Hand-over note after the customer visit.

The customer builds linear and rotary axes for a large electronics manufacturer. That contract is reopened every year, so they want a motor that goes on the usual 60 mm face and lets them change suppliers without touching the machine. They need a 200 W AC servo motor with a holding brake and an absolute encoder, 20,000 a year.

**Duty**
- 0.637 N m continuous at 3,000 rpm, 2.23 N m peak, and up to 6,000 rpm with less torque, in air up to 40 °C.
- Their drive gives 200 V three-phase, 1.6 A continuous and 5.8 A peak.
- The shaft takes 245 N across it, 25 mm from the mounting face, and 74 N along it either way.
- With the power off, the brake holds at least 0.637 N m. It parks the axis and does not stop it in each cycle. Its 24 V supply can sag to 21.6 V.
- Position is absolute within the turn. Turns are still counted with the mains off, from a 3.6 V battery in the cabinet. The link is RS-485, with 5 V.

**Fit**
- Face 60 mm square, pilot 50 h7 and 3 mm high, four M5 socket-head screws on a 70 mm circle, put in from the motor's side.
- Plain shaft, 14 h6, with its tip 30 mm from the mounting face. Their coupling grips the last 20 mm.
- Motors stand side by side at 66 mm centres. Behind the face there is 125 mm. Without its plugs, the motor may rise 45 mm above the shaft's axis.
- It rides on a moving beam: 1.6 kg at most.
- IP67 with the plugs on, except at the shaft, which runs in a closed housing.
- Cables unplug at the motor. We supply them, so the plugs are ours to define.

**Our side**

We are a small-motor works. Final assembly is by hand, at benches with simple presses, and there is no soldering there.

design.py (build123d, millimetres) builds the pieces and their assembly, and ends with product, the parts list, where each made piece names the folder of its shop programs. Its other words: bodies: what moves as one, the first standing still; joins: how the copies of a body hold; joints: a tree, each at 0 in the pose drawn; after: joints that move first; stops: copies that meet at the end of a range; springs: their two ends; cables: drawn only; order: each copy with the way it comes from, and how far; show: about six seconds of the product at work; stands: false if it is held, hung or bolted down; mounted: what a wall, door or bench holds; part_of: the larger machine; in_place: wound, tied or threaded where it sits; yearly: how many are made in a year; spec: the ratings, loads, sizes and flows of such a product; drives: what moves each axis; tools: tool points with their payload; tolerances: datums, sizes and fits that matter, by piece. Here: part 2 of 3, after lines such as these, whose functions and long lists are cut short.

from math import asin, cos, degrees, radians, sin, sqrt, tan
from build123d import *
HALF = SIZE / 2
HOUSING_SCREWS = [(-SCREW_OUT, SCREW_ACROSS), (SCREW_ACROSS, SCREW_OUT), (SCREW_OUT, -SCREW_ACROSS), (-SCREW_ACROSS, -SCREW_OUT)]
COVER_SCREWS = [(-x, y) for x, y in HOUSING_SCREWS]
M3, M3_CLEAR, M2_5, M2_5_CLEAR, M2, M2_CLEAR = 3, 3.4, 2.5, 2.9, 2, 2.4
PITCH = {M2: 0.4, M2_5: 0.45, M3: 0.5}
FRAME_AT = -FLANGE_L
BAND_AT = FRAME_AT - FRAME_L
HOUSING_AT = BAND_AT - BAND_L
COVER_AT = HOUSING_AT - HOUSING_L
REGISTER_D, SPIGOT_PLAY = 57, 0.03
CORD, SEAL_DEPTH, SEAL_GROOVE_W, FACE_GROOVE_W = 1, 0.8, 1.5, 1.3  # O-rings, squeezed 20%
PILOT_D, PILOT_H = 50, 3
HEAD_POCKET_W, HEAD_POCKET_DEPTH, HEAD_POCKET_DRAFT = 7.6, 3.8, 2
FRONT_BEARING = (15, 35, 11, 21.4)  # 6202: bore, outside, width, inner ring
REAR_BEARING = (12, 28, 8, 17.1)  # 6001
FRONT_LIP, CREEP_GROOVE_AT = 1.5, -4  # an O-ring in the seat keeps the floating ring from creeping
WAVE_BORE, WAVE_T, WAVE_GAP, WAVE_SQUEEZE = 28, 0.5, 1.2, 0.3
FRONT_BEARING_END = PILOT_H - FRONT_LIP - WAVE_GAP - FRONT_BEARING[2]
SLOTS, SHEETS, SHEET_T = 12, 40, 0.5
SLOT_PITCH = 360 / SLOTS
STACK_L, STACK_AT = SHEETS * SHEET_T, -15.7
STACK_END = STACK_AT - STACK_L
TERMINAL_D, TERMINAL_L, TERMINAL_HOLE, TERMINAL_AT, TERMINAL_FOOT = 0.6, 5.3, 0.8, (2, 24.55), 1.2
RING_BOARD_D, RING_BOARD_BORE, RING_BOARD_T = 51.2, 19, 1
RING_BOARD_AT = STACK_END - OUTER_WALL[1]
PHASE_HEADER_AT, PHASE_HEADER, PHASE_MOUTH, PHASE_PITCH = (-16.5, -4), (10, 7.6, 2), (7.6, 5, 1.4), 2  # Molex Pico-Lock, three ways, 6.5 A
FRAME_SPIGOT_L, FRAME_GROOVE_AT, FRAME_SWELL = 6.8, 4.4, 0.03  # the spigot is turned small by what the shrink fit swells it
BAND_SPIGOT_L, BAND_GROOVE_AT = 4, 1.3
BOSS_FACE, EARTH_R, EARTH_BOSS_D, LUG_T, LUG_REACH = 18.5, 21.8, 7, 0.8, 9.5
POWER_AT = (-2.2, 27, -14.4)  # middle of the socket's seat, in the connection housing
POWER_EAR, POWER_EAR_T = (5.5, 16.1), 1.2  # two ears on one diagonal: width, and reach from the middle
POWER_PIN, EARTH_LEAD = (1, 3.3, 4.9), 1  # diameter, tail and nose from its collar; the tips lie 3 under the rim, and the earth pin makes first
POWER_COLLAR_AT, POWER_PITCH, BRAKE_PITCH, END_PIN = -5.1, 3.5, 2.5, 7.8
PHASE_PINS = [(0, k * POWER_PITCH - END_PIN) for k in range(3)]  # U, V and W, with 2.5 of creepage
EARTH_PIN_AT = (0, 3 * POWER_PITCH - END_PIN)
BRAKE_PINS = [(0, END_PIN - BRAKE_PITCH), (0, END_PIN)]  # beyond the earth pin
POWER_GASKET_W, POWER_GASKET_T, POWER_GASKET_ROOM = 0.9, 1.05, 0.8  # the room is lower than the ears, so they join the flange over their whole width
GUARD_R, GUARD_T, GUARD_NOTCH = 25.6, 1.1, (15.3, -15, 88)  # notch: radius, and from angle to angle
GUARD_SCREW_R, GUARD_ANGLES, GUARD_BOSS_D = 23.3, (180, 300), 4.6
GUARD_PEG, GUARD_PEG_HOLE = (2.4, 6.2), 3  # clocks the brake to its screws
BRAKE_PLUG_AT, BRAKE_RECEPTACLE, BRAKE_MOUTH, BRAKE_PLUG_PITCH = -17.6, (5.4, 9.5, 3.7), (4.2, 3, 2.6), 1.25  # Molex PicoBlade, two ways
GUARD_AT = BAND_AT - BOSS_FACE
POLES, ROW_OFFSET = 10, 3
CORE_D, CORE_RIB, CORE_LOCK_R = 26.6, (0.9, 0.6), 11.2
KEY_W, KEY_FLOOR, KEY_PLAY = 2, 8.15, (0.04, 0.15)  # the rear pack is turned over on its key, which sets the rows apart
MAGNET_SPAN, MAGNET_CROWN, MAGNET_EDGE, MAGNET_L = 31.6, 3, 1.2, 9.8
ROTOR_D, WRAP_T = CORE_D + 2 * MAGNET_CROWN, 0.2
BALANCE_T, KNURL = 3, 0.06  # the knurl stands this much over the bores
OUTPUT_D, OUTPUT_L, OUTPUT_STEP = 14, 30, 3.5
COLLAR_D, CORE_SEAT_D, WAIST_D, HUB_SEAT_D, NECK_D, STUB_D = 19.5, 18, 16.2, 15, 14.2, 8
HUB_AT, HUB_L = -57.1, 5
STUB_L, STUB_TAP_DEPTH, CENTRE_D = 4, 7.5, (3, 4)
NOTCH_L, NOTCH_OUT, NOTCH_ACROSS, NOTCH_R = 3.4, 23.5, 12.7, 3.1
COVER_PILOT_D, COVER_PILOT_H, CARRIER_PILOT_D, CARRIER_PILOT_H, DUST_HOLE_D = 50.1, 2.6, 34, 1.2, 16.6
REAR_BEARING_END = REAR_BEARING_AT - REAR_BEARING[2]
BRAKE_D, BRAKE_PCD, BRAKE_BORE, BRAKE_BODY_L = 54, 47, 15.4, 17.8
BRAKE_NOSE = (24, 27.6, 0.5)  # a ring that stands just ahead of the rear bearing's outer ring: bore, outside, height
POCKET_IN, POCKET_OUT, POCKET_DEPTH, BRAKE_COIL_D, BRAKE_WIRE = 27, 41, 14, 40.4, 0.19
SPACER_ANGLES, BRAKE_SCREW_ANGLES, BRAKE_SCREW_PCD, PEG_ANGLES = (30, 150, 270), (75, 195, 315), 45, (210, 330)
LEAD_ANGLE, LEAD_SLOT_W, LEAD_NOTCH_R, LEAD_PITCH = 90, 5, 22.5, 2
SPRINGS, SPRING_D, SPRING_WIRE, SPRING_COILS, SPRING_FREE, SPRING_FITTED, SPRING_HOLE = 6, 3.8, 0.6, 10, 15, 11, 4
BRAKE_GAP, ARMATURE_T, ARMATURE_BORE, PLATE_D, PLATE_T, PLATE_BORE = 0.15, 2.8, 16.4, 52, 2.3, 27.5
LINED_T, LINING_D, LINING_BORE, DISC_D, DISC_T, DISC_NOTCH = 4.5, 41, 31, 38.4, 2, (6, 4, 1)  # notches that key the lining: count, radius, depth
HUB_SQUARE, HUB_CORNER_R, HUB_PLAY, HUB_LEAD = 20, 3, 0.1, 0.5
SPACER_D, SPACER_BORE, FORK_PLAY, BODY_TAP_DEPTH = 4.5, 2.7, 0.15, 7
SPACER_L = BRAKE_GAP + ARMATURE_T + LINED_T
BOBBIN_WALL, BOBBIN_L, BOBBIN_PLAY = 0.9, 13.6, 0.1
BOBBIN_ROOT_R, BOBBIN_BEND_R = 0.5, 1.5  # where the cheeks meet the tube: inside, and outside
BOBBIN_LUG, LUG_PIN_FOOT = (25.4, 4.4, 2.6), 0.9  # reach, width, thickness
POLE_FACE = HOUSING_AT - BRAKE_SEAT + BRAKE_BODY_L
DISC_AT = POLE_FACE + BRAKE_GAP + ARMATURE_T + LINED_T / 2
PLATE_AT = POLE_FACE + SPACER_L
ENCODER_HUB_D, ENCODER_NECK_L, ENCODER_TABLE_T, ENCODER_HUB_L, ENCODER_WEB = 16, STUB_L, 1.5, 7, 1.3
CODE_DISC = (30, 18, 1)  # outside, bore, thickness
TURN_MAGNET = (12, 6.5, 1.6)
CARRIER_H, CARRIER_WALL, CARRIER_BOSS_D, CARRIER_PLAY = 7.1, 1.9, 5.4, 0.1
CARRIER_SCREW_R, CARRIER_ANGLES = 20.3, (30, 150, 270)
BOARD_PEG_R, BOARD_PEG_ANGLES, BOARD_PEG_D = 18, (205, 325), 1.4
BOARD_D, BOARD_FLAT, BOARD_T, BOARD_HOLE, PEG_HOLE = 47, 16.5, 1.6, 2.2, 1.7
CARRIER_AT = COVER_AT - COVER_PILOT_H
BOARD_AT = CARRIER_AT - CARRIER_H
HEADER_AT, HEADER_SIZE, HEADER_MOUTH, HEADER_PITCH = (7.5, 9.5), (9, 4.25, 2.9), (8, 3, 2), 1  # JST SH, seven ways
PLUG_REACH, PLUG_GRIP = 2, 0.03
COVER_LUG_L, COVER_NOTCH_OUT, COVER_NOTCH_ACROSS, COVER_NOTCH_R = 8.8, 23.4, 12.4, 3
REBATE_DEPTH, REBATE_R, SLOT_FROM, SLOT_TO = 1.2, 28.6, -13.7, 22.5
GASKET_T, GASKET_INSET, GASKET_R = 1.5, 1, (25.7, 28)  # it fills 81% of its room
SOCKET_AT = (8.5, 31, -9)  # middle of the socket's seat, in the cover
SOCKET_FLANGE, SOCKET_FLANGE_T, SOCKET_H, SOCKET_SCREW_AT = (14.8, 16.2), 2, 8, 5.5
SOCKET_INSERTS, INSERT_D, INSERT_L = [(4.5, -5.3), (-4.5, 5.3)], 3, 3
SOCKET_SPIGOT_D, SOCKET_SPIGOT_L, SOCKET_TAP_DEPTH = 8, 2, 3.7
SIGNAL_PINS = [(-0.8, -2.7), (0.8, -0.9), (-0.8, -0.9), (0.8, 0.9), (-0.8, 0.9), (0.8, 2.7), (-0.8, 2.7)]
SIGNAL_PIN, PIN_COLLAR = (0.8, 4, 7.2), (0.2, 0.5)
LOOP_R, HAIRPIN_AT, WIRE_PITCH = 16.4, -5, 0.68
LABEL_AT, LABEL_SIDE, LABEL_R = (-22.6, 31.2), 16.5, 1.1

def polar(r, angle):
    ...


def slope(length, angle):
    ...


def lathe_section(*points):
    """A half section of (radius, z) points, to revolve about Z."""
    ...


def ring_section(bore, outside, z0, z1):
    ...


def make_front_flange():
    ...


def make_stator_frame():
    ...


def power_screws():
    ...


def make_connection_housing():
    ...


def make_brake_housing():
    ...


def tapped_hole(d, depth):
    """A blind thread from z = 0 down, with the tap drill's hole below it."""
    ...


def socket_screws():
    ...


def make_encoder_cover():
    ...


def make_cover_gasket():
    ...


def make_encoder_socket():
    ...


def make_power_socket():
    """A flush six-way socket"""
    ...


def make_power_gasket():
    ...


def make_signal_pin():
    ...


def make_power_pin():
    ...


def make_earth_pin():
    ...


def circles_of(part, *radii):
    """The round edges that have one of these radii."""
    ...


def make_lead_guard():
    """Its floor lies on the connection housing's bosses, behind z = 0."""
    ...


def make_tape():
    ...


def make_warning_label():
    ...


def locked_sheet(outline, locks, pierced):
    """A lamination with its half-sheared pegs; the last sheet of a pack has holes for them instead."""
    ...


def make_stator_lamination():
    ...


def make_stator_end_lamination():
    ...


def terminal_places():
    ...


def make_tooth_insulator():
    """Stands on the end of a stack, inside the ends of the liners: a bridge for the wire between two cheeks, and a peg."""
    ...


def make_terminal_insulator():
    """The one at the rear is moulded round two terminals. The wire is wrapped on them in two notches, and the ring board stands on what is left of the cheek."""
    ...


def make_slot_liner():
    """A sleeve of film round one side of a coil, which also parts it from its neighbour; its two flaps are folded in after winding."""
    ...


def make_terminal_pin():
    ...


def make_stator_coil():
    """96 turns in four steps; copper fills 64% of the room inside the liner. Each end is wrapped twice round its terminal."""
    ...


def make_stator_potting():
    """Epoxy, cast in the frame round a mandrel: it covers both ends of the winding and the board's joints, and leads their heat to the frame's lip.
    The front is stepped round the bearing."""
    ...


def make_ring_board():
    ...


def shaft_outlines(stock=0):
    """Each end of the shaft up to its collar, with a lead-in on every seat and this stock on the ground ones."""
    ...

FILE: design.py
def make_shaft():
    front, rear = shaft_outlines()
    end = rear[0][1]
    with BuildPart() as shaft:
        revolve(lathe_section((0, OUTPUT_L - CENTRE_D[0] / 2 / tan(radians(30))), (CENTRE_D[0] / 2, OUTPUT_L), *front, *rear[::-1],
                              (CENTRE_D[1] / 2, end), (0, end + CENTRE_D[1] / 2 / tan(radians(30)))))
        with Locations(Pos(0, 0, end) * Rot(180, 0, 0)):
            add(tapped_hole(M3, STUB_TAP_DEPTH), mode=Mode.SUBTRACT)
        # the packs' keyway opens onto the waist, and ends under the front balance ring
        with BuildSketch(Plane.XZ.offset(-KEY_FLOOR)):
            with Locations((0, STACK_AT - STACK_L / 2 - BALANCE_T)):
                SlotCenterToCenter(STACK_L + 2 * BALANCE_T, KEY_W, rotation=90)
        extrude(amount=-KEY_W, mode=Mode.SUBTRACT)
    return shaft.part


def pole_angle(k):
    """Of a pole of the front pack; the key lies at 90 degrees."""
    return 90 + ROW_OFFSET / 2 + k * 360 / POLES


def rotor_outline():
    with BuildSketch() as outline:
        Circle(CORE_D / 2)
        with PolarLocations(CORE_D / 2, POLES, pole_angle(0.5)):
            Rectangle(2 * CORE_RIB[1], CORE_RIB[0])
        Circle(CORE_SEAT_D / 2, mode=Mode.SUBTRACT)
        with Locations((0, KEY_FLOOR + KEY_PLAY[1])):
            Rectangle(KEY_W - KEY_PLAY[0], KEY_W, align=(Align.CENTER, Align.MIN))
    return outline.sketch


def core_locks():
    return [polar(CORE_LOCK_R, pole_angle(k)) for k in range(1, POLES, 2)]


def make_rotor_lamination():
    return locked_sheet(rotor_outline(), core_locks(), False)


def make_rotor_end_lamination():
    return locked_sheet(rotor_outline(), core_locks(), True)


def make_rotor_magnet():
    """A bread-loaf arc, a little shorter than its pack."""
    r, half = CORE_D / 2, MAGNET_SPAN / 2
    with BuildPart() as magnet:
        with BuildSketch():
            with BuildLine():
                ThreePointArc(polar(r, -half), (r, 0), polar(r, half))
                Line(polar(r, half), polar(r + MAGNET_EDGE, half))
                ThreePointArc(polar(r + MAGNET_EDGE, half), (r + MAGNET_CROWN, 0), polar(r + MAGNET_EDGE, -half))
                Line(polar(r + MAGNET_EDGE, -half), polar(r, -half))
            make_face()
        extrude(amount=MAGNET_L / 2, both=True)
    return magnet.part


def make_ring(outside, bore, length):
    with BuildPart() as ring:
        revolve(ring_section(bore, outside, 0, length))
    return ring.part


def make_balance_ring():
    return make_ring(ROTOR_D, CORE_SEAT_D, BALANCE_T)


def make_bearing_rings(bearing):
    bore, outside, width, inner = bearing
    with BuildPart() as outer:
        revolve(ring_section(inner + 0.4, outside, 0, width))
        chamfer(outer.edges().filter_by(GeomType.CIRCLE).group_by(SortBy.RADIUS)[-1], 0.3)
    return make_ring(inner, bore, width), outer.part


def make_wave_washer():
    """Three waves, 2.2 high when free; at 113 N/mm they give 113 N in their gap, against 74 N of rated thrust."""
    rise = (WAVE_GAP + WAVE_SQUEEZE - WAVE_T) / 2
    rims = [Edge.make_spline([Vector(*polar(r, a), rise * cos(radians(3 * a))) for a in range(0, 360, 10)], periodic=True) for r in (WAVE_BORE / 2, FRONT_BEARING[1] / 2 - 0.25)]
    with BuildPart() as washer:
        add(Solid.extrude(Face.make_surface_from_curves(*rims), (0, 0, WAVE_T)))
    return washer.part


# ---------------------------------------------------------------- brake

def brake_body_blank(stock=0):
    """As pressed: the pole face is at z = stock."""
    back, rim = -BRAKE_BODY_L, BRAKE_D / 2
    with BuildPart() as body:
        revolve(lathe_section((BRAKE_BORE / 2, stock), (POCKET_IN / 2, stock), (POCKET_IN / 2, -POCKET_DEPTH), (POCKET_OUT / 2, -POCKET_DEPTH), (POCKET_OUT / 2, stock),
                              (rim, stock), (rim, back), (BRAKE_BORE / 2, back)))
        revolve(lathe_section((BRAKE_NOSE[0] / 2 - 0.2, back), (BRAKE_NOSE[0] / 2, back - BRAKE_NOSE[2]), (BRAKE_NOSE[1] / 2 - 0.2, back - BRAKE_NOSE[2]), (BRAKE_NOSE[1] / 2, back)))
        with BuildSketch(Plane.XY.offset(-POCKET_DEPTH)):
            with Locations(Rot(0, 0, LEAD_ANGLE) * Pos(BRAKE_PCD / 2, 0)):
                Rectangle(10, LEAD_SLOT_W)
        extrude(amount=POCKET_DEPTH + 1, mode=Mode.SUBTRACT)
    return body.part


def make_brake_body():
    with BuildPart() as body:
        add(brake_body_blank())
        with PolarLocations(BRAKE_PCD / 2, SPRINGS):
            Hole(SPRING_HOLE / 2, SPRING_FITTED - BRAKE_GAP)
        with PolarLocations(BRAKE_PCD / 2, 3, SPACER_ANGLES[0]):
            add(tapped_hole(M2_5, BODY_TAP_DEPTH), mode=Mode.SUBTRACT)
        with Locations(*[Pos(*polar(BRAKE_SCREW_PCD / 2, a), -BRAKE_BODY_L) * Rot(180, 0, 0) for a in BRAKE_SCREW_ANGLES]):
            add(tapped_hole(M2_5, BODY_TAP_DEPTH), mode=Mode.SUBTRACT)
    return body.part


def lug_terminals():
    return [(BRAKE_PCD / 2, side * LEAD_PITCH / 2) for side in (-1, 1)]


def make_brake_bobbin():
    """Its lug lies in the body's slot, along +X, and is moulded round the coil's two terminals."""
    bore, rim = POCKET_IN / 2 + BOBBIN_PLAY, POCKET_OUT / 2 - BOBBIN_PLAY
    tube, cheek, mouth = bore + BOBBIN_WALL + 0.1, BOBBIN_WALL + 0.1, bore + slope(BOBBIN_L, 0.6)
    with BuildPart() as bobbin:
        revolve(lathe_section((bore, 0), (rim, 0), (rim, BOBBIN_WALL), (tube, cheek), (tube, BOBBIN_L - cheek), (rim, BOBBIN_L - BOBBIN_WALL), (rim, BOBBIN_L), (mouth, BOBBIN_L)))
        fillet(circles_of(bobbin, tube), BOBBIN_ROOT_R)
        fillet(circles_of(bobbin, bore, mouth), BOBBIN_BEND_R)
        for root, height in ((rim - 1, BOBBIN_WALL), (rim + 0.3, BOBBIN_LUG[2])):
            with Locations((root, 0)):
                Box(BOBBIN_LUG[0] - root, BOBBIN_LUG[1], height, align=(Align.MIN, Align.CENTER, Align.MIN))
        with Locations(*[(*at, LUG_PIN_FOOT) for at in lug_terminals()]):
            add(make_terminal_pin(), mode=Mode.SUBTRACT)
    return bobbin.part


def make_brake_coil():
    """1,460 turns of 0.19 mm wire, wound in layers: 96 ohms. Each end is wrapped on its terminal."""
    cheek = BOBBIN_WALL + 0.1
    with BuildPart() as coil:
        revolve(ring_section(POCKET_IN + 2 * (BOBBIN_PLAY + cheek), BRAKE_COIL_D, cheek, BOBBIN_L - cheek))
        fillet(coil.edges().filter_by(GeomType.CIRCLE).group_by(SortBy.RADIUS)[0], BOBBIN_ROOT_R)
        with BuildSketch(Plane.XY.offset(BOBBIN_LUG[2])):
            with Locations(*lug_terminals()):
                Circle(TERMINAL_D / 2 + BRAKE_WIRE)
                Rectangle((BRAKE_PCD - BRAKE_COIL_D) / 2 + 0.2, BRAKE_WIRE, align=(Align.MAX, Align.CENTER))
                Circle(TERMINAL_D / 2, mode=Mode.SUBTRACT)
        extrude(amount=3 * BRAKE_WIRE)
    return coil.part


def make_brake_spring():
    return make_ring(SPRING_D, SPRING_D - 2 * SPRING_WIRE, SPRING_FITTED)


def brake_plate_outline(outside, bore, forks):
    """A disc with a notch that holds the leads off the lining; forks ride on the spacers."""
    with BuildSketch() as outline:
        Circle(outside / 2)
        with Locations(Rot(0, 0, LEAD_ANGLE) * Pos(LEAD_NOTCH_R + 5, 0)):
            RectangleRounded(10, LEAD_SLOT_W, 1, mode=Mode.SUBTRACT)
        if forks:
            with PolarLocations(BRAKE_PCD / 2 + 3, 3, SPACER_ANGLES[0]):
                SlotCenterToCenter(6, SPACER_D + FORK_PLAY, mode=Mode.SUBTRACT)
        fillet([v for v in outline.vertices() if abs(Vector(v).length - outside / 2) < 1e-6 and abs(v.Y) > 1e-6], 1)
        Circle(bore / 2, mode=Mode.SUBTRACT)
    return outline.sketch


def make_brake_armature():
    with BuildPart() as armature:
        extrude(brake_plate_outline(BRAKE_D, ARMATURE_BORE, True), amount=ARMATURE_T)
    return armature.part


def make_brake_plate():
    """With two holes for the guard's peg it fits either way up."""
    with BuildPart() as plate:
        extrude(brake_plate_outline(PLATE_D, PLATE_BORE, False), amount=PLATE_T)
        with PolarLocations(BRAKE_PCD / 2, 3, SPACER_ANGLES[0]):
            Hole(SPACER_BORE / 2)
        with Locations(*[polar(BRAKE_PCD / 2, a) for a in PEG_ANGLES]):
            Hole(GUARD_PEG_HOLE / 2)
    return plate.part


def make_brake_spacer():
    return make_ring(SPACER_D, SPACER_BORE, SPACER_L)


def disc_outline(square):
    count, radius, depth = DISC_NOTCH
    with BuildSketch() as outline:
        Circle(DISC_D / 2)
        with PolarLocations(DISC_D / 2 + radius - depth, count, 180 / count):
            Circle(radius, mode=Mode.SUBTRACT)
        RectangleRounded(square, square, HUB_CORNER_R, mode=Mode.SUBTRACT)
    return outline.sketch


def make_brake_disc():
    with BuildPart() as disc:
        extrude(disc_outline(HUB_SQUARE + HUB_PLAY), amount=DISC_T / 2, both=True)
    return disc.part


def lining_blank(stock):
    """Pressed round the disc's notched rim, without adhesive; both faces are then finished to the thickness that sets the gap."""
    with BuildPart() as lining:
        revolve(ring_section(LINING_BORE, LINING_D, -LINED_T / 2 - stock, LINED_T / 2 + stock))
        add(make_brake_disc(), mode=Mode.SUBTRACT)
    return lining.part


def make_brake_lining():
    return lining_blank(0)


def brake_hub_blank(bore):
    with BuildPart() as hub:
        with BuildSketch():
            RectangleRounded(HUB_SQUARE, HUB_SQUARE, HUB_CORNER_R)
        extrude(amount=HUB_L)
        chamfer(hub.faces().sort_by(Axis.Z)[-1].edges(), HUB_LEAD)
        Hole(bore / 2)
    return hub.part


def make_brake_hub():
    return brake_hub_blank(HUB_SEAT_D)


# ---------------------------------------------------------------- encoder

def encoder_hub_turning():
    """The outside from the bearing's end and from the disc's, and the two bores."""
    neck, table, pilot = ENCODER_HUB_D / 2, CODE_DISC[0] / 2 - 0.3, CODE_DISC[1] / 2 - 0.1
    seat, web, end = -ENCODER_NECK_L - ENCODER_TABLE_T, -ENCODER_NECK_L - ENCODER_WEB, -ENCODER_HUB_L
    front = [(neck - 0.3, 0), (neck, -0.3), (neck, -ENCODER_NECK_L), (table, -ENCODER_NECK_L), (table, seat)]
    rear = [(pilot - 0.3, end), (pilot, end + 0.3), (pilot, seat)]
    stub = [(STUB_D / 2 + 0.3, 0), (STUB_D / 2, -0.3), (STUB_D / 2, -ENCODER_NECK_L), (M3_CLEAR / 2, -ENCODER_NECK_L)]
    cup = [(TURN_MAGNET[0] / 2 + 0.35, end), (TURN_MAGNET[0] / 2 + 0.05, end + 0.3), (TURN_MAGNET[0] / 2 + 0.05, web), (M3_CLEAR / 2, web)]
    return front, rear, stub, cup


def make_encoder_hub():
    front, rear, stub, cup = encoder_hub_turning()
    with BuildPart() as hub:
        revolve(lathe_section(*front, *rear[::-1], *cup, *stub[::-1]))
    return hub.part


def make_encoder_carrier():
    """A dust wall round the code disc, which centres the board on the bearing's boss."""
    bore = (CARRIER_PILOT_D + CARRIER_PLAY) / 2
    with BuildPart() as carrier:
        with BuildSketch():
            Circle(bore + CARRIER_WALL + 0.1)
            with PolarLocations(CARRIER_SCREW_R, 3, CARRIER_ANGLES[0]):
                Circle(CARRIER_BOSS_D / 2)
        extrude(amount=-CARRIER_H, taper=1)
        revolve(lathe_section((0, 0), (bore, 0), (bore + 0.12, -CARRIER_H), (0, -CARRIER_H)), mode=Mode.SUBTRACT)
        for angle in CARRIER_ANGLES:
            with BuildSketch():
                with Locations(polar(CARRIER_SCREW_R, angle)):
                    Circle(M2_CLEAR / 2)
            extrude(amount=-CARRIER_H, taper=0.6, mode=Mode.SUBTRACT)
        with Locations(*[(*polar(BOARD_PEG_R, a), -CARRIER_H) for a in BOARD_PEG_ANGLES]):
            Cylinder(BOARD_PEG_D / 2, BOARD_T, align=(Align.CENTER, Align.CENTER, Align.MAX))
    return carrier.part


def make_encoder_board():
    """Its top looks to the rear, so its +X points to the near side."""
    with BuildPart() as board:
        with BuildSketch():
            Circle(BOARD_D / 2)
            with Locations((0, BOARD_FLAT)):
                Rectangle(BOARD_D, BOARD_D, align=(Align.CENTER, Align.MIN), mode=Mode.SUBTRACT)
        extrude(amount=BOARD_T)
        with Locations(*[polar(CARRIER_SCREW_R, 180 - a) for a in CARRIER_ANGLES]):
            Hole(BOARD_HOLE / 2)
        with Locations(*[polar(BOARD_PEG_R, 180 - a) for a in BOARD_PEG_ANGLES]):
            Hole(PEG_HOLE / 2)
    return board.part


def make_header(size, mouth):
    """A connector's shell on z = 0, its mouth (width, depth, height) open toward +Y."""
    with BuildPart() as header:
        Box(*size, align=(Align.CENTER, Align.CENTER, Align.MIN))
        with Locations((0, size[1] / 2, size[2] / 2)):
            Box(mouth[0], 2 * mouth[1], mouth[2], mode=Mode.SUBTRACT)
    return header.part


def make_plug(size, mouth):
    """As it sits in that shell."""
    with BuildPart() as plug:
        with Locations((0, size[1] / 2, size[2] / 2)):
            Box(mouth[0] + PLUG_GRIP, mouth[1], mouth[2], align=(Align.CENTER, Align.MAX, Align.CENTER))
            Box(mouth[0], PLUG_REACH, size[2] - 0.1, align=(Align.CENTER, Align.MIN, Align.CENTER))
    return plug.part


# ---------------------------------------------------------------- standard parts

def make_screw(kind, d, length):
    """ISO 4762 socket head, ISO 7380 button head or a pan head to ISO 7045 or JIS B 1111; the head bears on z = 0."""
    r, point = d / 2, 0.12 * d
    with BuildPart() as screw:
        with BuildSketch(Plane.XZ):
            with BuildLine():
                if kind == "ISO4762":
                    rim, top = {M2_5: 2.25, M3: 2.75}[d], d
                    Polyline((0, top), (rim - 0.085 * d, top), (rim, 0.9 * top), (rim, 0))
                else:
                    rim, top, flat, edge = (2.85, 1.65, 1.3, 0.3) if kind == "ISO7380" else {M2: (2, 1.6, 1.1, 0.7), M3: (2.75, 2, 1.6, 0.9)}[d]
                    Line((0, top), (flat, top))
                    RadiusArc((flat, top), (rim, edge), rim * 1.1)
                    Line((rim, edge), (rim, 0))
                Polyline((rim, 0), (r, 0), (r, point - length), (r - point, -length), (0, -length), (0, top))
            make_face()
        revolve(axis=Axis.Z)
        with BuildSketch(Plane.XY.offset(top)):
            if kind in ("ISO7045", "JIS B 1111"):
                Rectangle(d, 0.22 * d)
                Rectangle(0.22 * d, d)
            else:
                RegularPolygon(1.25 if (kind, d) == ("ISO4762", M3) else 1, 6, major_radius=False)
        extrude(amount=-0.55 * top, mode=Mode.SUBTRACT)
    return screw.part


def make_o_ring(bore):
    with BuildPart() as ring:
        Torus((bore + CORD) / 2, CORD / 2)
    return ring.part


def make_earth_lug():
    """A ring terminal; its barrel runs along +Y."""
    with BuildPart() as lug:
        with BuildSketch():
            Circle(2.85)
            Rectangle(2.6, LUG_REACH - 4, align=(Align.CENTER, Align.MIN))
        extrude(amount=LUG_T)
        with BuildSketch(Plane.XZ.offset(-LUG_REACH)):
            with Locations((0, 1.4)):
                Circle(1.35)
        extrude(amount=5)
        with BuildSketch(Plane.XZ.offset(-LUG_REACH)):
            with Locations((0, 1.4)):
                Circle(0.7)
        extrude(amount=1, mode=Mode.SUBTRACT)
        Hole(1.6)
    return lug.part


# ---------------------------------------------------------------- assembly

def on_axis(station, angle=0):
    return Location(Plane(origin=(station, 0, HALF), x_dir=(0, 1, 0), z_dir=(1, 0, 0))) * Rot(0, 0, angle)


def facing_back(station, at=(0, 0)):
    return on_axis(station) * Pos(*at) * Rot(0, 180, 0)


def on_top(station, seat):
    return Location((station + seat[2], seat[0], HALF + seat[1]))


TEETH = [k * SLOT_PITCH for k in range(SLOTS)]
STACK_MIDDLE, PACK = STACK_AT - STACK_L / 2, SHEETS // 2
POWER_SEAT, SOCKET_SEAT = on_top(BAND_AT, POWER_AT), on_top(COVER_AT, SOCKET_AT)
PACKS = [on_axis(STACK_MIDDLE) * Rot(0, turn, 0) for turn in (0, 180)]
BOBBIN_SEAT, HEADER_SEAT = on_axis(POLE_FACE - POCKET_DEPTH, LEAD_ANGLE), facing_back(BOARD_AT - BOARD_T, HEADER_AT)
PHASE_SEAT, RECEPTACLE_SEAT = facing_back(RING_BOARD_AT - RING_BOARD_T, PHASE_HEADER_AT), facing_back(GUARD_AT - GUARD_T, (0, BRAKE_PLUG_AT)) * Rot(0, 0, -90)
WASHER_T, LOCK_WASHER_T, LUG_TURN = 0.5, 0.4, 25

if __name__ == "__main__":
    stator_lamination, stator_end = make_stator_lamination(), make_stator_end_lamination()
    front_insulator, rear_insulator = make_tooth_insulator(), make_terminal_insulator()
    liner, coil, terminal = make_slot_liner(), make_stator_coil(), make_terminal_pin()
    rotor_lamination, rotor_end, magnet, balance_ring = make_rotor_lamination(), make_rotor_end_lamination(), make_rotor_magnet(), make_balance_ring()
    front_inner, front_outer = make_bearing_rings(FRONT_BEARING)
    rear_inner, rear_outer = make_bearing_rings(REAR_BEARING)
    spring, spacer = make_brake_spring(), make_brake_spacer()
    signal_pin, power_pin, insert = make_signal_pin(), make_power_pin(), make_ring(INSERT_D, M2, -INSERT_L)
    front_screw, rear_screw, washer = make_screw("ISO4762", M3, 35), make_screw("JIS B 1111", M3, 45), make_ring(6, 3.2, WASHER_T)
    screw_6, screw_8, screw_16 = (make_screw("ISO7380", M3, length) for length in (6, 8, 16))
    socket_screw, board_screw, brake_screw = make_screw("ISO7045", M2, 5), make_screw("ISO7045", M2, 14), make_screw("ISO4762", M2_5, 16)
    joint_seal = make_o_ring(REGISTER_D - 2 * CORD)
    assembly = Compound(children=[
        on_axis(0) * make_front_flange(),  # Front flange-1
        on_axis(FRAME_AT) * make_stator_frame(),  # Stator frame-1
        on_axis(BAND_AT) * make_connection_housing(),  # Connection housing-1
        on_axis(HOUSING_AT) * make_brake_housing(),  # Brake housing-1
        on_axis(COVER_AT) * make_encoder_cover(),  # Encoder cover-1
        on_axis(COVER_AT + (GASKET_T - REBATE_DEPTH) / 2) * make_cover_gasket(),  # Cover gasket-1
        on_axis(FRAME_AT - SEAL_DEPTH / 2) * joint_seal,  # Housing O-ring-1
        on_axis(BAND_AT - FRAME_GROOVE_AT - SEAL_GROOVE_W / 2) * joint_seal,  # Housing O-ring-2
        on_axis(HOUSING_AT - BAND_GROOVE_AT - SEAL_GROOVE_W / 2) * joint_seal,  # Housing O-ring-3
        *[on_axis(-HEAD_POCKET_DEPTH) * Pos(*at) * washer for at in HOUSING_SCREWS],  # Captive washer
        *[on_axis(WASHER_T - HEAD_POCKET_DEPTH) * Pos(*at) * front_screw for at in HOUSING_SCREWS],  # Flange screw, thread lock
        *[facing_back(COVER_AT + NOTCH_L, at) * rear_screw for at in HOUSING_SCREWS],  # Housing screw, thread lock
        *[facing_back(COVER_AT - COVER_LUG_L, at) * screw_16 for at in COVER_SCREWS],  # Cover screw, thread lock
        *[on_axis(STACK_END + k * SHEET_T, a) * stator_lamination for a in TEETH for k in range(SHEETS - 1)],  # Stator lamination
        *[on_axis(STACK_AT - SHEET_T, a) * stator_end for a in TEETH],  # Stator end lamination
        *[on_axis(STACK_AT, a) * front_insulator for a in TEETH],  # Tooth insulator
        *[on_axis(STACK_END, a) * Rot(0, 180, 0) * rear_insulator for a in TEETH],  # Terminal insulator
        *[on_axis(STACK_MIDDLE, a) * Rot(0, turn, 0) * liner for a in TEETH for turn in (0, 180)],  # Slot liner
        *[on_axis(STACK_END - TERMINAL_FOOT, a) * Pos(*at) * Rot(0, 180, 0) * terminal for a in TEETH for at in terminal_places()],  # Terminal pin
        *[on_axis(STACK_MIDDLE, a) * coil for a in TEETH],  # Stator coil
        on_axis(STACK_MIDDLE) * make_stator_potting(),  # Stator potting-1
        on_axis(RING_BOARD_AT - RING_BOARD_T) * make_ring_board(),  # Ring board-1
        PHASE_SEAT * make_header(PHASE_HEADER, PHASE_MOUTH),  # Phase header-1
        PHASE_SEAT * make_plug(PHASE_HEADER, PHASE_MOUTH),  # Phase plug-1
        on_axis(0) * make_shaft(),  # Shaft-1
        on_axis(STACK_AT) * balance_ring,  # Balance ring-1
        on_axis(STACK_END - BALANCE_T) * balance_ring,  # Balance ring-2
        *[pack * Pos(0, 0, k * SHEET_T) * rotor_lamination for pack in PACKS for k in range(PACK - 1)],  # Rotor lamination
        *[pack * Pos(0, 0, (PACK - 1) * SHEET_T) * rotor_end for pack in PACKS],  # Rotor end lamination
        *[pack * Rot(0, 0, pole_angle(k)) * Pos(0, 0, STACK_L / 4) * magnet for pack in PACKS for k in range(POLES)],  # Rotor magnet
        on_axis(STACK_END - BALANCE_T) * make_ring(ROTOR_D + 2 * WRAP_T, ROTOR_D, STACK_L + 2 * BALANCE_T),  # Rotor band-1
        on_axis(FRONT_BEARING_END) * front_inner,  # Front bearing inner ring-1
        on_axis(FRONT_BEARING_END) * front_outer,  # Front bearing outer ring-1
        on_axis(CREEP_GROOVE_AT - SEAL_GROOVE_W / 2) * make_o_ring(FRONT_BEARING[1]),  # Bearing O-ring-1
        on_axis(PILOT_H - FRONT_LIP - (WAVE_GAP + WAVE_T) / 2) * make_wave_washer(),  # Wave washer-1
        on_axis(REAR_BEARING_END) * rear_inner,  # Rear bearing inner ring-1
        on_axis(REAR_BEARING_END) * rear_outer,  # Rear bearing outer ring-1
        on_axis(POLE_FACE) * make_brake_body(),  # Brake body-1
        BOBBIN_SEAT * make_brake_bobbin(),  # Brake bobbin-1
        *[BOBBIN_SEAT * Pos(*at, LUG_PIN_FOOT) * terminal for at in lug_terminals()],  # Terminal pin
        BOBBIN_SEAT * make_brake_coil(),  # Brake coil-1
        *[on_axis(POLE_FACE + BRAKE_GAP - SPRING_FITTED, k * 360 / SPRINGS) * Pos(BRAKE_PCD / 2, 0) * spring for k in range(SPRINGS)],  # Brake spring
        on_axis(POLE_FACE + BRAKE_GAP) * make_brake_armature(),  # Brake armature-1
        on_axis(DISC_AT) * make_brake_disc(),  # Brake disc-1
        on_axis(DISC_AT) * make_brake_lining(),  # Brake lining-1
        facing_back(HUB_AT) * make_brake_hub(),  # Brake hub-1
        *[on_axis(POLE_FACE, a) * Pos(BRAKE_PCD / 2, 0) * spacer for a in SPACER_ANGLES],  # Brake spacer
        on_axis(PLATE_AT) * make_brake_plate(),  # Brake plate-1
        *[on_axis(PLATE_AT + PLATE_T, a) * Pos(BRAKE_PCD / 2, 0) * brake_screw for a in SPACER_ANGLES],  # Plate screw, thread lock
        *[facing_back(CARRIER_AT, polar(BRAKE_SCREW_PCD / 2, a)) * brake_screw for a in BRAKE_SCREW_ANGLES],  # Brake screw, thread lock
        on_axis(GUARD_AT) * make_lead_guard(),  # Lead guard-1
        *[facing_back(GUARD_AT - GUARD_T, polar(GUARD_SCREW_R, a)) * socket_screw for a in GUARD_ANGLES],  # Guard screw, thread lock

        RECEPTACLE_SEAT * make_header(BRAKE_RECEPTACLE, BRAKE_MOUTH),  # Brake receptacle-1
        RECEPTACLE_SEAT * make_plug(BRAKE_RECEPTACLE, BRAKE_MOUTH),  # Brake plug-1
        on_axis(REAR_BEARING_END) * make_encoder_hub(),  # Encoder hub-1
        facing_back(REAR_BEARING_END - ENCODER_NECK_L - ENCODER_WEB) * screw_8,  # Hub screw, thread lock-1
        facing_back(REAR_BEARING_END - ENCODER_NECK_L - ENCODER_TABLE_T) * make_ring(*CODE_DISC),  # Encoder code disc-1
        facing_back(REAR_BEARING_END - ENCODER_NECK_L - ENCODER_WEB) * make_ring(*TURN_MAGNET),  # Turn-count magnet-1
        on_axis(CARRIER_AT) * make_encoder_carrier(),  # Encoder carrier-1
        facing_back(BOARD_AT) * make_encoder_board(),  # Encoder board-1
        *[facing_back(BOARD_AT - BOARD_T, polar(CARRIER_SCREW_R, a)) * board_screw for a in CARRIER_ANGLES],  # Board screw, thread lock
        HEADER_SEAT * make_header(HEADER_SIZE, HEADER_MOUTH),  # Harness header-1
        HEADER_SEAT * make_plug(HEADER_SIZE, HEADER_MOUTH),  # Harness plug-1
        SOCKET_SEAT * make_encoder_socket(),  # Encoder socket-1
        SOCKET_SEAT * Pos(0, 0, -SEAL_DEPTH / 2) * make_o_ring(SOCKET_SPIGOT_D),  # Socket O-ring-1
        *[SOCKET_SEAT * Pos(*at, SOCKET_H) * insert for at in SOCKET_INSERTS],  # Socket insert
        *[SOCKET_SEAT * Pos(*at) * signal_pin for at in SIGNAL_PINS],  # Signal pin
        *[on_top(COVER_AT, at) * Pos(0, 0, SOCKET_FLANGE_T) * socket_screw for at in socket_screws()],  # Socket screw, thread lock
        POWER_SEAT * make_power_socket(),  # Power socket-1
        POWER_SEAT * Pos(0, 0, (POWER_GASKET_ROOM - POWER_GASKET_T) / 2) * make_power_gasket(),  # Power gasket-1
        *[POWER_SEAT * Pos(*at, POWER_COLLAR_AT) * power_pin for at in PHASE_PINS + BRAKE_PINS],  # Power pin
        POWER_SEAT * Pos(*EARTH_PIN_AT, POWER_COLLAR_AT) * make_earth_pin(),  # Earth pin-1
        *[on_top(BAND_AT, at) * Pos(0, 0, POWER_EAR_T) * socket_screw for at in power_screws()],  # Socket screw, thread lock
        facing_back(GUARD_AT, (EARTH_R, 0)) * Rot(0, 0, -LUG_TURN) * make_earth_lug(),  # Earth lug-1
        facing_back(GUARD_AT - LUG_T, (EARTH_R, 0)) * make_ring(6, 3.2, LOCK_WASHER_T),  # Earth washer-1
        facing_back(GUARD_AT - LUG_T - LOCK_WASHER_T, (EARTH_R, 0)) * screw_6,  # Earth screw-1
        on_axis(BAND_AT) * make_tape(),  # Socket tape-1
        Location((LABEL_AT[0], -HALF, LABEL_AT[1]), (90, 0, 0)) * make_warning_label(),  # Warning label-1
    ])


# ---------------------------------------------------------------- product

def copies(name, count, first=1):
    return [f"{name}-{k}" for k in range(first, first + count)]


def place(x, y, station):
    """A point of the motor's section, at a station, in the product's frame."""
    return Vector(station, x, HALF + y)


def lead(d, finish, *corners):
    """A wire through these corners, each rounded to a little over three diameters."""
    points, radius = [place(*c) for c in corners], 3.2 * d
    ways = [(b - a).normalized() for a, b in zip(points, points[1:])]
    through = [(points[0], ways[0])]
    for corner, a, b in zip(points[1:], ways, ways[1:]):
        reach = slope(radius, a.get_angle(b) / 2)
        through += [(corner - a * reach, a), (corner + b * reach, b)]
    through.append((points[-1], ways[-1]))
    return {"d": d, "finish": finish, "through": [["frame", [round(v, 2) for v in at], [round(v, 3) for v in way]] for at, way in through]}


def power_tail(pin):
    return POWER_AT[0] + pin[1], POWER_AT[1] + POWER_COLLAR_AT - POWER_PIN[1], BAND_AT + POWER_AT[2] + pin[0]


def phase_lead(k, finish):
    """A short pigtail from the socket to the plug on the ring board, outside the guard's front tube."""
    x, y, station = power_tail(PHASE_PINS[k])
    way, mouth, level = PHASE_HEADER_AT[0] + (k - 1) * PHASE_PITCH, PHASE_HEADER_AT[1] + PHASE_HEADER[1] / 2 + PLUG_REACH, RING_BOARD_AT - RING_BOARD_T - PHASE_HEADER[2] / 2
    return lead(1.1, finish, (x, y, station), (x, y - 2.8, station), (way, mouth + 6.2 - 1.2 * k, level), (way, mouth, level))


def earth_lead():
    x, y, station = power_tail(EARTH_PIN_AT)
    eye, way, level = Vector(EARTH_R, 0), Vector(polar(1, 90 + LUG_TURN)), GUARD_AT - 1.4
    end, before = eye + way * (LUG_REACH - 1), eye + way * (LUG_REACH + 6)
    return lead(1.1, "green plastic", (x, y, station), (x, y - 5.8, station), (x + 8, y - 5.8, station), (before.X, before.Y, level), (end.X, end.Y, level))


def receptacle_way(k, x):
    return x, BRAKE_PLUG_AT + (0.5 - k) * BRAKE_PLUG_PITCH, GUARD_AT - GUARD_T - BRAKE_RECEPTACLE[2] / 2


def brake_pigtail(k):
    """From the socket through the guard's notch, and round its rear tube to the receptacle."""
    x, y, station = power_tail(BRAKE_PINS[k])
    level, end = GUARD_AT - GUARD_T - 2.6 + 1.4 * k, BRAKE_RECEPTACLE[1] / 2
    way = [(*polar(LOOP_R + k, a), level) for a in (40, 15, -10, -35)]
    return lead(0.8, "yellow plastic", (x, y, station), (x, y - 2.8, station), (x, y - 2.8, level), *way, receptacle_way(k, end + 3 + k), receptacle_way(k, end))


def brake_lead(k):
    """From the coil's terminal through the notches of armature and plate, and round the guard's rear tube to the plug.
    The half turn lets it be plugged in before the brake is pushed home, and lies in a room where nothing moves."""
    x, y, level, end = (0.5 - k) * LEAD_PITCH, BRAKE_PCD / 2, GUARD_AT - GUARD_T - 0.8 - 1.2 * k, -BRAKE_RECEPTACLE[1] / 2 - PLUG_REACH
    way = [(*polar(LOOP_R + 1 + k, a), level) for a in (135, 160, 185, 210)]
    return lead(0.8, "yellow plastic", (x, y, POLE_FACE - POCKET_DEPTH + LUG_PIN_FOOT + TERMINAL_L), (x, y, level), *way, receptacle_way(k, end - 3 - k), receptacle_way(k, end))


def harness_wire(k, finish):
    """Lies in a hairpin above the board, so that it can be plugged in with the cover held open."""
    pin = SIGNAL_PINS[k]
    x, y, station = SOCKET_AT[0] + pin[1], SOCKET_AT[1] - SIGNAL_PIN[1], COVER_AT + SOCKET_AT[2] + pin[0]
    way, mouth, level = HEADER_AT[0] + (3 - k) * HEADER_PITCH, HEADER_AT[1] + HEADER_SIZE[1] / 2 + PLUG_REACH, BOARD_AT - BOARD_T - HEADER_SIZE[2] / 2
    run = y - 3.5 - k * WIRE_PITCH
    return lead(0.6, finish, (x, y, station), (x, run, station), (HAIRPIN_AT, run, station), (HAIRPIN_AT, run, level - 2.2), (way, run - 2, level), (way, mouth, level))


def put(*names, way=(1, 0, 0), travel=30):
    return {"put": list(names), "from": list(way), "travel": travel}


FRONT, REAR, TOP = (1, 0, 0), (-1, 0, 0), (0, 0, 1)
STACKS = [[*copies("Stator lamination", SHEETS - 1, 1 + k * (SHEETS - 1)), f"Stator end lamination-{k + 1}"] for k in range(SLOTS)]
ROTOR_PACKS = [[*copies("Rotor lamination", PACK - 1, 1 + k * (PACK - 1)), f"Rotor end lamination-{k + 1}"] for k in (0, 1)]
ROTOR_SHEETS, MAGNETS = sum(ROTOR_PACKS, []), copies("Rotor magnet", 2 * POLES)
TERMINALS, LUG_TERMINALS = copies("Terminal pin", 2 * SLOTS), copies("Terminal pin", 2, 2 * SLOTS + 1)


def stacking(sheets, way):
    """The die stacks and locks these sheets, and the pack is handled as one; a step for each sheet"""
    return [{"put": [sheets[0]]}, *[put(sheet, way=way, travel=3) for sheet in sheets[1:]]]


def segment_steps(k):
    side = polar(1, TEETH[k])
    terminals = {"group": f"terminals {k + 1}", "steps": [{"put": TERMINALS[2 * k:2 * k + 2]}, put(f"Terminal insulator-{k + 1}", travel=6)]}
    return terminals, {"group": f"segment {k + 1}", "steps": [
        *stacking(STACKS[k], FRONT), put(f"Tooth insulator-{k + 1}", travel=5), put(f"@terminals {k + 1}", way=REAR, travel=5),
        put(f"Slot liner-{2 * k + 1}", way=(0, *side), travel=8), put(f"Slot liner-{2 * k + 2}", way=(0, -side[0], -side[1]), travel=8),
        {"put": [f"Stator coil-{k + 1}"], "in_place": "wound"}]}


def magnet_step(k):
    x, y = polar(1, pole_angle(k))
    return put(MAGNETS[k], way=(0, x if k < POLES else -x, y), travel=8)


def made(folder, material, finish, **more):
    return {"folder": folder, "material": material, "finish": finish, **more}


def bought(name, material, finish, **more):
    return {"bought": name, "material": material, "finish": finish, **more}


def drawing(datums, features):
    return {"general": "ISO 2768-mK", "datums": [list(at) for at in datums], "features": features}


def fit(d, z, size, position=None):
    """The limits of a round face, about its size as drawn."""
    return {"at": [d / 2, 0, z], "size": size, **({"position": position} if position else {})}


def level(r, z, band):
    return {"at": [r, 0, z], "place": band}


SPIGOT, REGISTER, GROOVE = [-0.01, 0.01], [-0.005, 0.02], [-0.03, 0.03]
PAINT, CAST, LAMINATION = "#0b0e14 paint", "aluminium A380", "electrical steel M400-50A"

product = {
    "name": "AC servo motor, 200 W, with holding brake and absolute encoder",
    "yearly": 20000,
    "pieces": {
        "Front flange": made("front_flange", CAST, PAINT),
        "Stator frame": made("stator_frame", "aluminium 6063-T6", PAINT),
        "Connection housing": made("connection_housing", CAST, PAINT),
        "Brake housing": made("brake_housing", CAST, PAINT),
        "Encoder cover": made("encoder_cover", CAST, PAINT),
        "Cover gasket": made("cover_gasket", "rubber NBR", "black rubber"),
        "Stator lamination": made("stator_lamination", LAMINATION, "steel"),
        "Stator end lamination": made("stator_end_lamination", LAMINATION, "steel"),
        "Tooth insulator": made("tooth_insulator", "PPS-GF40", "#d9cfb4 plastic"),
        "Terminal insulator": made("terminal_insulator", "PPS-GF40", "#d9cfb4 plastic"),
        "Slot liner": made("slot_liner", "PET", "white plastic", set=True),
        "Ring board": made("ring_board", "FR4", "green plastic"),
        "Shaft": made("shaft", "steel C45", "polished steel"),
        "Balance ring": made("balance_ring", "brass C260", "brass"),
        "Rotor lamination": made("rotor_lamination", LAMINATION, "steel"),
        "Rotor end lamination": made("rotor_end_lamination", LAMINATION, "steel"),
        "Lead guard": made("lead_guard", "PBT-GF30 V0", "#3a3d42 plastic"),
        "Brake body": made("brake_body", "sintered steel", "blackened steel"),  # plain iron powder, without carbon
        "Brake bobbin": made("brake_bobbin", "PBT-GF30 V0", "white plastic"),
        "Brake spring": made("brake_spring", "spring steel", "steel"),
        "Brake armature": made("brake_armature", "mild steel S235", "steel"),
        "Brake disc": made("brake_disc", "steel C45", "steel"),
        "Brake lining": made("brake_lining", "bakelite", "#5a4634 plastic"),  # a phenolic friction compound for holding brakes, static friction 0.35 or more
        "Brake hub": made("brake_hub", "sintered steel", "steel"),
        "Brake spacer": made("brake_spacer", "free-cutting steel 11SMnPb30", "steel"),
        "Brake plate": made("brake_plate", "mild steel S235", "steel"),
        "Encoder hub": made("encoder_hub", "aluminium 7075-T6", "aluminium"),
        "Encoder carrier": made("encoder_carrier", "PPS-GF40", "black plastic"),
        "Encoder board": made("encoder_board", "FR4", "green plastic"),
        "Encoder socket": made("encoder_socket", "PBT-GF30 V0", "#14161b plastic"),
        "Power socket": made("power_socket", "PBT-GF30 V0", "black plastic"),
        "Power gasket": made("power_gasket", "rubber NBR", "black rubber"),  # 50 Shore A
        "Signal pin": made("signal_pin", "brass C260", "gold"),
        "Power pin": made("power_pin", "brass C260", "gold"),
        "Earth pin": made("earth_pin", "brass C260", "gold"),
        "Warning label": made("warning_label", "PET", "#e3cf22 plastic"),
        "Stator coil": bought("enamelled copper winding wire 0.355 mm, 96 turns", "copper", "copper", grams=5.5),
        "Terminal pin": bought("coil former terminal pin 0.6 x 5.3, tinned brass", "brass C260", "tin", grams=0.013),
        "Stator potting": bought("epoxy potting resin, class F", "resin", "clear", grams=16),
        "Brake coil": bought("enamelled copper winding wire 0.19 mm, 1460 turns: brake coil 24 V 6 W, 1.2 N m", "copper", "copper", grams=40),
        "Rotor magnet": bought("NdFeB arc magnet N48SH, nickel plated", "steel", "nickel", grams=1.4),
        "Rotor band": bought("glass-fibre banding tape with epoxy resin", "fabric", "#c9c79a plastic", grams=1),
        "Front bearing inner ring": {"bought": "BEARING 6202"},
        "Front bearing outer ring": {"bought": "BEARING 6202"},
        "Rear bearing inner ring": {"bought": "BEARING 6001"},
        "Rear bearing outer ring": {"bought": "BEARING 6001"},
        "Wave washer": bought("bearing preload wave washer 34.5 x 28 x 0.5, free height 2.2", "spring steel", "blackened steel", grams=1.3, flexible=True),
        "Bearing O-ring": {"bought": "ORING 35x1", "material": "rubber NBR"},
        "Housing O-ring": {"bought": "ORING 55x1", "material": "rubber NBR"},
        "Socket O-ring": {"bought": "ORING 8x1", "material": "rubber NBR"},
        "Encoder code disc": bought("reflective code disc, chrome on glass, 30 x 18 x 1", "glass", "chrome", grams=1.1),
        "Turn-count magnet": bought("NdFeB ring magnet 12 x 6.5 x 1.6, magnetised across", "steel", "nickel", grams=1),
        "Harness header": bought("JST SM07B-SRSS-TB header", "PA6", "#e8e0c8 plastic", grams=0.2),
        "Harness plug": bought("JST SHR-07V-S plug with crimp contacts", "PBT-GF30", "white plastic", grams=0.2),
        "Phase header": bought("Molex Pico-Lock 205338-0003 header, 250 V 6.5 A", "PA6", "black plastic", grams=0.2),
        "Phase plug": bought("Molex Pico-Lock 205341-0203 plug with crimp contacts", "PBT-GF30", "black plastic", grams=0.2),
        "Brake receptacle": bought("Molex PicoBlade 51047-0200 receptacle with crimp contacts", "PA6", "#e8e0c8 plastic", grams=0.15),
        "Brake plug": bought("Molex PicoBlade 51021-0200 plug with crimp contacts", "PBT-GF30", "white plastic", grams=0.06),
        "Earth lug": bought("ring terminal M3, tinned copper", "copper", "tin", grams=0.4),
        "Socket insert": {"bought": "INSERT M2x3"},
        "Socket tape": bought("adhesive polyester tape 20 x 0.1", "PET", "white plastic", grams=0.1, flexible=True),
        "Captive washer": bought("washer ISO 7092 M3, captive on its screw", "steel", "zinc steel", grams=0.1),
        "Flange screw, thread lock": {"bought": "ISO4762 M3x35", "finish": "blackened steel"},
        "Housing screw, thread lock": bought("pan head screw JIS B 1111 M3 x 45", "steel", "blackened steel", grams=2.6,
                                             threads=[{"male": True, "d": M3, "pitch": PITCH[M3], "from": [0, 0, -20], "to": [0, 0, -45]}]),
        "Cover screw, thread lock": {"bought": "ISO7380 M3x16", "finish": "blackened steel"},
        "Plate screw, thread lock": {"bought": "ISO4762 M2.5x16", "finish": "blackened steel"},
        "Brake screw, thread lock": {"bought": "ISO4762 M2.5x16", "finish": "blackened steel"},
        "Guard screw, thread lock": {"bought": "ISO7045 M2x5", "finish": "nickel"},
        "Hub screw, thread lock": {"bought": "ISO7380 M3x8"},
        "Earth washer": bought("serrated lock washer DIN 6798 A 3.2", "spring steel", "zinc steel", grams=0.05),
        "Earth screw": {"bought": "ISO7380 M3x6", "finish": "zinc steel"},
        "Board screw, thread lock": {"bought": "ISO7045 M2x14"},
        "Socket screw, thread lock": {"bought": "ISO7045 M2x5", "finish": "nickel"},
    },
    "bodies": {
        "frame": ["Front flange-1"],
        # the lined disc is driven by the hub's square, and also floats along it when the brake lets go
        "rotor": ["Shaft-1", *copies("Balance ring", 2), *ROTOR_SHEETS, *MAGNETS, "Rotor band-1", "Front bearing inner ring-1", "Rear bearing inner ring-1", "Brake hub-1",
                  "Brake disc-1", "Brake lining-1", "Encoder hub-1", "Hub screw, thread lock-1", "Encoder code disc-1", "Turn-count magnet-1"],
        "armature": ["Brake armature-1"],
    },
    "joins": [
        *[[a, b, "press"] for stack in STACKS + ROTOR_PACKS for a, b in zip(stack, stack[1:])],
        *[[stack[0], "Stator frame-1", "glue"] for stack in STACKS],
        *[join for k, pin in enumerate(TERMINALS) for join in
          ([f"Terminal insulator-{k // 2 + 1}", pin, "overmould"], [f"Stator coil-{k // 2 + 1}", pin, "solder"], [pin, "Ring board-1", "solder"])],
        # the potting bonds the whole winding, and the liners to the coils
        *[["Stator potting-1", name, "glue"] for name in (*copies("Stator coil", SLOTS), *copies("Tooth insulator", SLOTS), *copies("Terminal insulator", SLOTS),
                                                           *(stack[0] for stack in STACKS))],
        *[[f"Stator coil-{k // 2 + 1}", f"Slot liner-{k + 1}", "glue"] for k in range(2 * SLOTS)],
        *[[name, "Shaft-1", "press"] for name in (*copies("Balance ring", 2), *ROTOR_SHEETS, "Brake hub-1", "Front bearing inner ring-1", "Rear bearing inner ring-1")],
        # each magnet is bonded to all twenty sheets under it, and the band to all the magnets too
        *[[magnet, ROTOR_PACKS[k // POLES][PACK // 2], "glue"] for k, magnet in enumerate(MAGNETS)],
        *[["Rotor band-1", ring, "glue"] for ring in copies("Balance ring", 2)],
        ["Rear bearing outer ring-1", "Brake housing-1", "glue"],  # retaining compound, against the lip: it locates the shaft and the code disc
        ["Brake lining-1", "Brake disc-1", "overmould"], ["Brake bobbin-1", "Brake body-1", "glue"], ["Brake coil-1", "Brake bobbin-1", "glue"],
        *[join for pin in LUG_TERMINALS for join in (["Brake bobbin-1", pin, "overmould"], ["Brake coil-1", pin, "solder"])],
        ["Encoder code disc-1", "Encoder hub-1", "glue"], ["Turn-count magnet-1", "Encoder hub-1", "glue"],
        ["Harness header-1", "Encoder board-1", "solder"], ["Phase header-1", "Ring board-1", "solder"],
        ["Brake receptacle-1", "Lead guard-1", "glue"],  # a spot of silicone
        # each plug has a friction lock or a latch, and pulls out
        ["Harness plug-1", "Harness header-1", "press"], ["Phase plug-1", "Phase header-1", "press"], ["Brake plug-1", "Brake receptacle-1", "press"],
        *[["Encoder socket-1", pin, "overmould"] for pin in copies("Signal pin", 7)],
        *[["Power socket-1", pin, "overmould"] for pin in (*copies("Power pin", 5), "Earth pin-1")],
        *[[name, "Encoder socket-1", "press"] for name in copies("Socket insert", 2)],  # knurled, and set hot
        ["Socket tape-1", "Connection housing-1", "glue"], ["Warning label-1", "Stator frame-1", "glue"],
    ],
    "joints": [
        # the brake coil pulls the armature across its gap, and the springs return it
        {"name": "brake release", "type": "slide", "on": "frame", "moves": "armature", "at": [POLE_FACE, 0, HALF], "axis": REAR, "range": [0, BRAKE_GAP]},
        {"name": "shaft", "type": "hinge", "on": "frame", "moves": "rotor", "at": [0, 0, HALF], "axis": FRONT, "after": {"brake release": BRAKE_GAP}},
    ],
    "stops": [{"joint": "brake release", "at": 0, "between": ["Brake armature-1", "Brake lining-1"]},
              {"joint": "brake release", "at": BRAKE_GAP, "between": ["Brake armature-1", "Brake body-1"]}],
    "springs": [{"copy": f"Brake spring-{k + 1}", "from": ["frame", place(*at, POLE_FACE + BRAKE_GAP - SPRING_FITTED)], "to": ["armature", place(*at, POLE_FACE + BRAKE_GAP)]}
                for k in range(SPRINGS) for at in [polar(BRAKE_PCD / 2, k * 360 / SPRINGS)]],
    "drives": [{"joint": "shaft", "by": ["Stator coil-1", "Rotor magnet-1"], "rated": 0.637, "peak": 2.23, "speed": 18000, "brake": True}],
    "tools": [{"on": "Shaft-1", "at": [25, 0, HALF], "payload_kg": 25}],  # the rating is a force of 245 N across the shaft, 25 from the flange
    # Supplies, all from the cabinet, by the two sockets:
    #   200 V three-phase from the drive, 1.6 A rated and 5.8 A peak: power pins 1 to 3, the red, white and blue leads, the phase plug, the ring board, twelve coils in star
    #   earth: the long pin, the green lead, the lug on the connection housing
    #   24 V 0.25 A from the brake's relay, which has the suppressor: power pins 4 and 5, the yellow leads with their plug, the brake coil
    #   5 V 0.1 A from the drive and 3.6 V from the battery, with the RS-485 pair and the shield: seven signal pins, the harness, the encoder board
    #   the fuses and the overload trip are the drive's, and the brake's supply has its own fuse
    #   the stop button acts on the drive and the relay: the torque goes off and the springs apply the brake
    "cables": [
        *[phase_lead(k, f"{colour} plastic") for k, colour in enumerate(("red", "white", "blue"))], earth_lead(),
        *[part(k) for part in (brake_pigtail, brake_lead) for k in (0, 1)],
        *[harness_wire(k, f"{colour} plastic") for k, colour in enumerate(("green", "white", "blue", "brown", "orange", "black", "red"))],
    ],
    "order": [
        *[group for k in range(SLOTS) for group in segment_steps(k)],
        {"group": "ring board", "steps": [{"put": ["Ring board-1"]}, put("Phase header-1", way=REAR, travel=5)]},
        # the socket comes with its pigtails soldered on and sleeved
        {"group": "power socket", "steps": [
            {"put": [*copies("Power pin", 5), "Earth pin-1"]}, put("Power socket-1", way=TOP, travel=12), put("Power gasket-1", way=(0, 0, -1), travel=12)]},
        {"group": "connection housing", "steps": [
            {"put": ["Connection housing-1"]}, put("@power socket", way=TOP, travel=15), put(*copies("Socket screw, thread lock", 2, 3), way=TOP, travel=10),
            put("Earth lug-1", way=REAR, travel=10), put("Earth washer-1", way=REAR, travel=10), put("Earth screw-1", way=REAR, travel=15), put("Housing O-ring-3", way=REAR, travel=6)]},
        # the segments are gathered on a mandrel, whose clamp holds the ring shut until the frame is on
        {"group": "stator", "steps": [
            {"put": ["@segment 1"]}, *[put(f"@segment {k}", travel=35) for k in range(2, SLOTS + 1)],
            put("@ring board", way=REAR, travel=10), put("Stator frame-1", way=REAR, travel=35), {"put": ["Stator potting-1"], "in_place": "poured"},
            put("Housing O-ring-2", way=REAR, travel=10), put("@connection housing", way=REAR, travel=20),
            {"put": ["Phase plug-1"], "path": [[0, 0, 6], [-3, 0, 0], [0, 5, 0], [-20, 0, 0]]},
            put("Lead guard-1", way=REAR, travel=20), put(*copies("Guard screw, thread lock", 2), way=REAR, travel=12), put("Brake receptacle-1", way=REAR, travel=8)]},
        *[{"group": f"pack {k + 1}", "steps": stacking(ROTOR_PACKS[k], way)} for k, way in enumerate((FRONT, REAR))],
        {"group": "flange", "steps": [{"put": ["Front flange-1"]}, put("Bearing O-ring-1", way=REAR, travel=15), put("Housing O-ring-1", way=REAR, travel=10)]},
        # the motor is built up on its shaft, so that the nest's anvil takes every press through the shaft alone, and none through a bearing's balls
        {"put": ["Shaft-1"]}, *[put(name, way=REAR, travel=90) for name in ("Balance ring-1", "@pack 1", "@pack 2")], *[magnet_step(k) for k in range(2 * POLES)],
        put("Balance ring-2", way=REAR, travel=70), {"put": ["Rotor band-1"], "in_place": "wound"}, put("Front bearing inner ring-1", "Front bearing outer ring-1", travel=45),
        put("Wave washer-1", travel=35), put("@flange", travel=50),
        # the shaft now stands on its output end, with the flange on a sprung ring round the anvil; posts guide the stator down over the magnets
        put("@stator", way=REAR, travel=90), put(*copies("Captive washer", 4), travel=8), put(*copies("Flange screw, thread lock", 4), travel=42),
        put("Brake hub-1", way=REAR, travel=45),
        {"group": "brake coil", "steps": [{"put": LUG_TERMINALS}, put("Brake bobbin-1", way=REAR, travel=8), {"put": ["Brake coil-1"], "in_place": "wound"}]},
        {"group": "friction disc", "steps": [{"put": ["Brake disc-1"]}, put("Brake lining-1", travel=6)]},
        # a gauge centres the disc while the plate is screwed down, and the springs then keep it there; the gap is checked with a feeler
        {"group": "brake", "steps": [
            {"put": ["Brake body-1"]}, put("@brake coil", travel=15), put(*copies("Brake spring", SPRINGS), travel=15), put("Brake armature-1", travel=5),
            put(*copies("Brake spacer", 3), travel=10), put("@friction disc", travel=8), put("Brake plate-1", travel=5), put(*copies("Plate screw, thread lock", 3), travel=20)]},
        # the brake is plugged in, and slid on in the open while the shaft is turned until the hub enters; only then is the bearing pressed, by its inner ring
        {"put": ["Brake plug-1"], "path": [[0, -3.5, 0], [-10, 0, 0]]}, put("@brake", way=REAR, travel=45),
        {"group": "brake housing", "steps": [{"put": ["Brake housing-1"]}, put("Rear bearing inner ring-1", "Rear bearing outer ring-1", travel=45)]},
        put("@brake housing", way=REAR, travel=50), put(*copies("Housing screw, thread lock", 4), way=REAR, travel=55), put(*copies("Brake screw, thread lock", 3), way=REAR, travel=20),
        # the disc is glued last, and centred by its tracks to 0.005 while the shaft turns in its own bearings
        put("Encoder hub-1", way=REAR, travel=8), put("Hub screw, thread lock-1", way=REAR, travel=12), put("Turn-count magnet-1", way=REAR, travel=5),
        put("Encoder code disc-1", way=REAR, travel=5), put("Encoder carrier-1", way=REAR, travel=10),
        {"group": "encoder board", "steps": [{"put": ["Encoder board-1"]}, put("Harness header-1", way=REAR, travel=5)]},
        # the board is set over the tracks by its signals within the pegs' play; what error is left is measured against a master and stored
        put("@encoder board", way=REAR, travel=6), put(*copies("Board screw, thread lock", 3), way=REAR, travel=18),
        {"group": "encoder socket", "steps": [
            {"put": copies("Signal pin", 7)}, put("Encoder socket-1", way=TOP, travel=12), put(*copies("Socket insert", 2), way=TOP, travel=6),
            put("Socket O-ring-1", way=(0, 0, -1), travel=8)]},
        {"group": "cover", "steps": [
            {"put": ["Encoder cover-1"]}, put("@encoder socket", way=TOP, travel=10), put(*copies("Socket screw, thread lock", 2), way=TOP, travel=14), put("Cover gasket-1", travel=5)]},
        # the plug hangs on the socket's harness, and has come through the cover's opening with it
        put("Harness plug-1", way=TOP, travel=6), put("@cover", way=REAR, travel=20), put(*copies("Cover screw, thread lock", 4), way=REAR, travel=28),
        put("Socket tape-1", way=TOP, travel=8), put("Warning label-1", way=(0, -1, 0), travel=5),
    ],
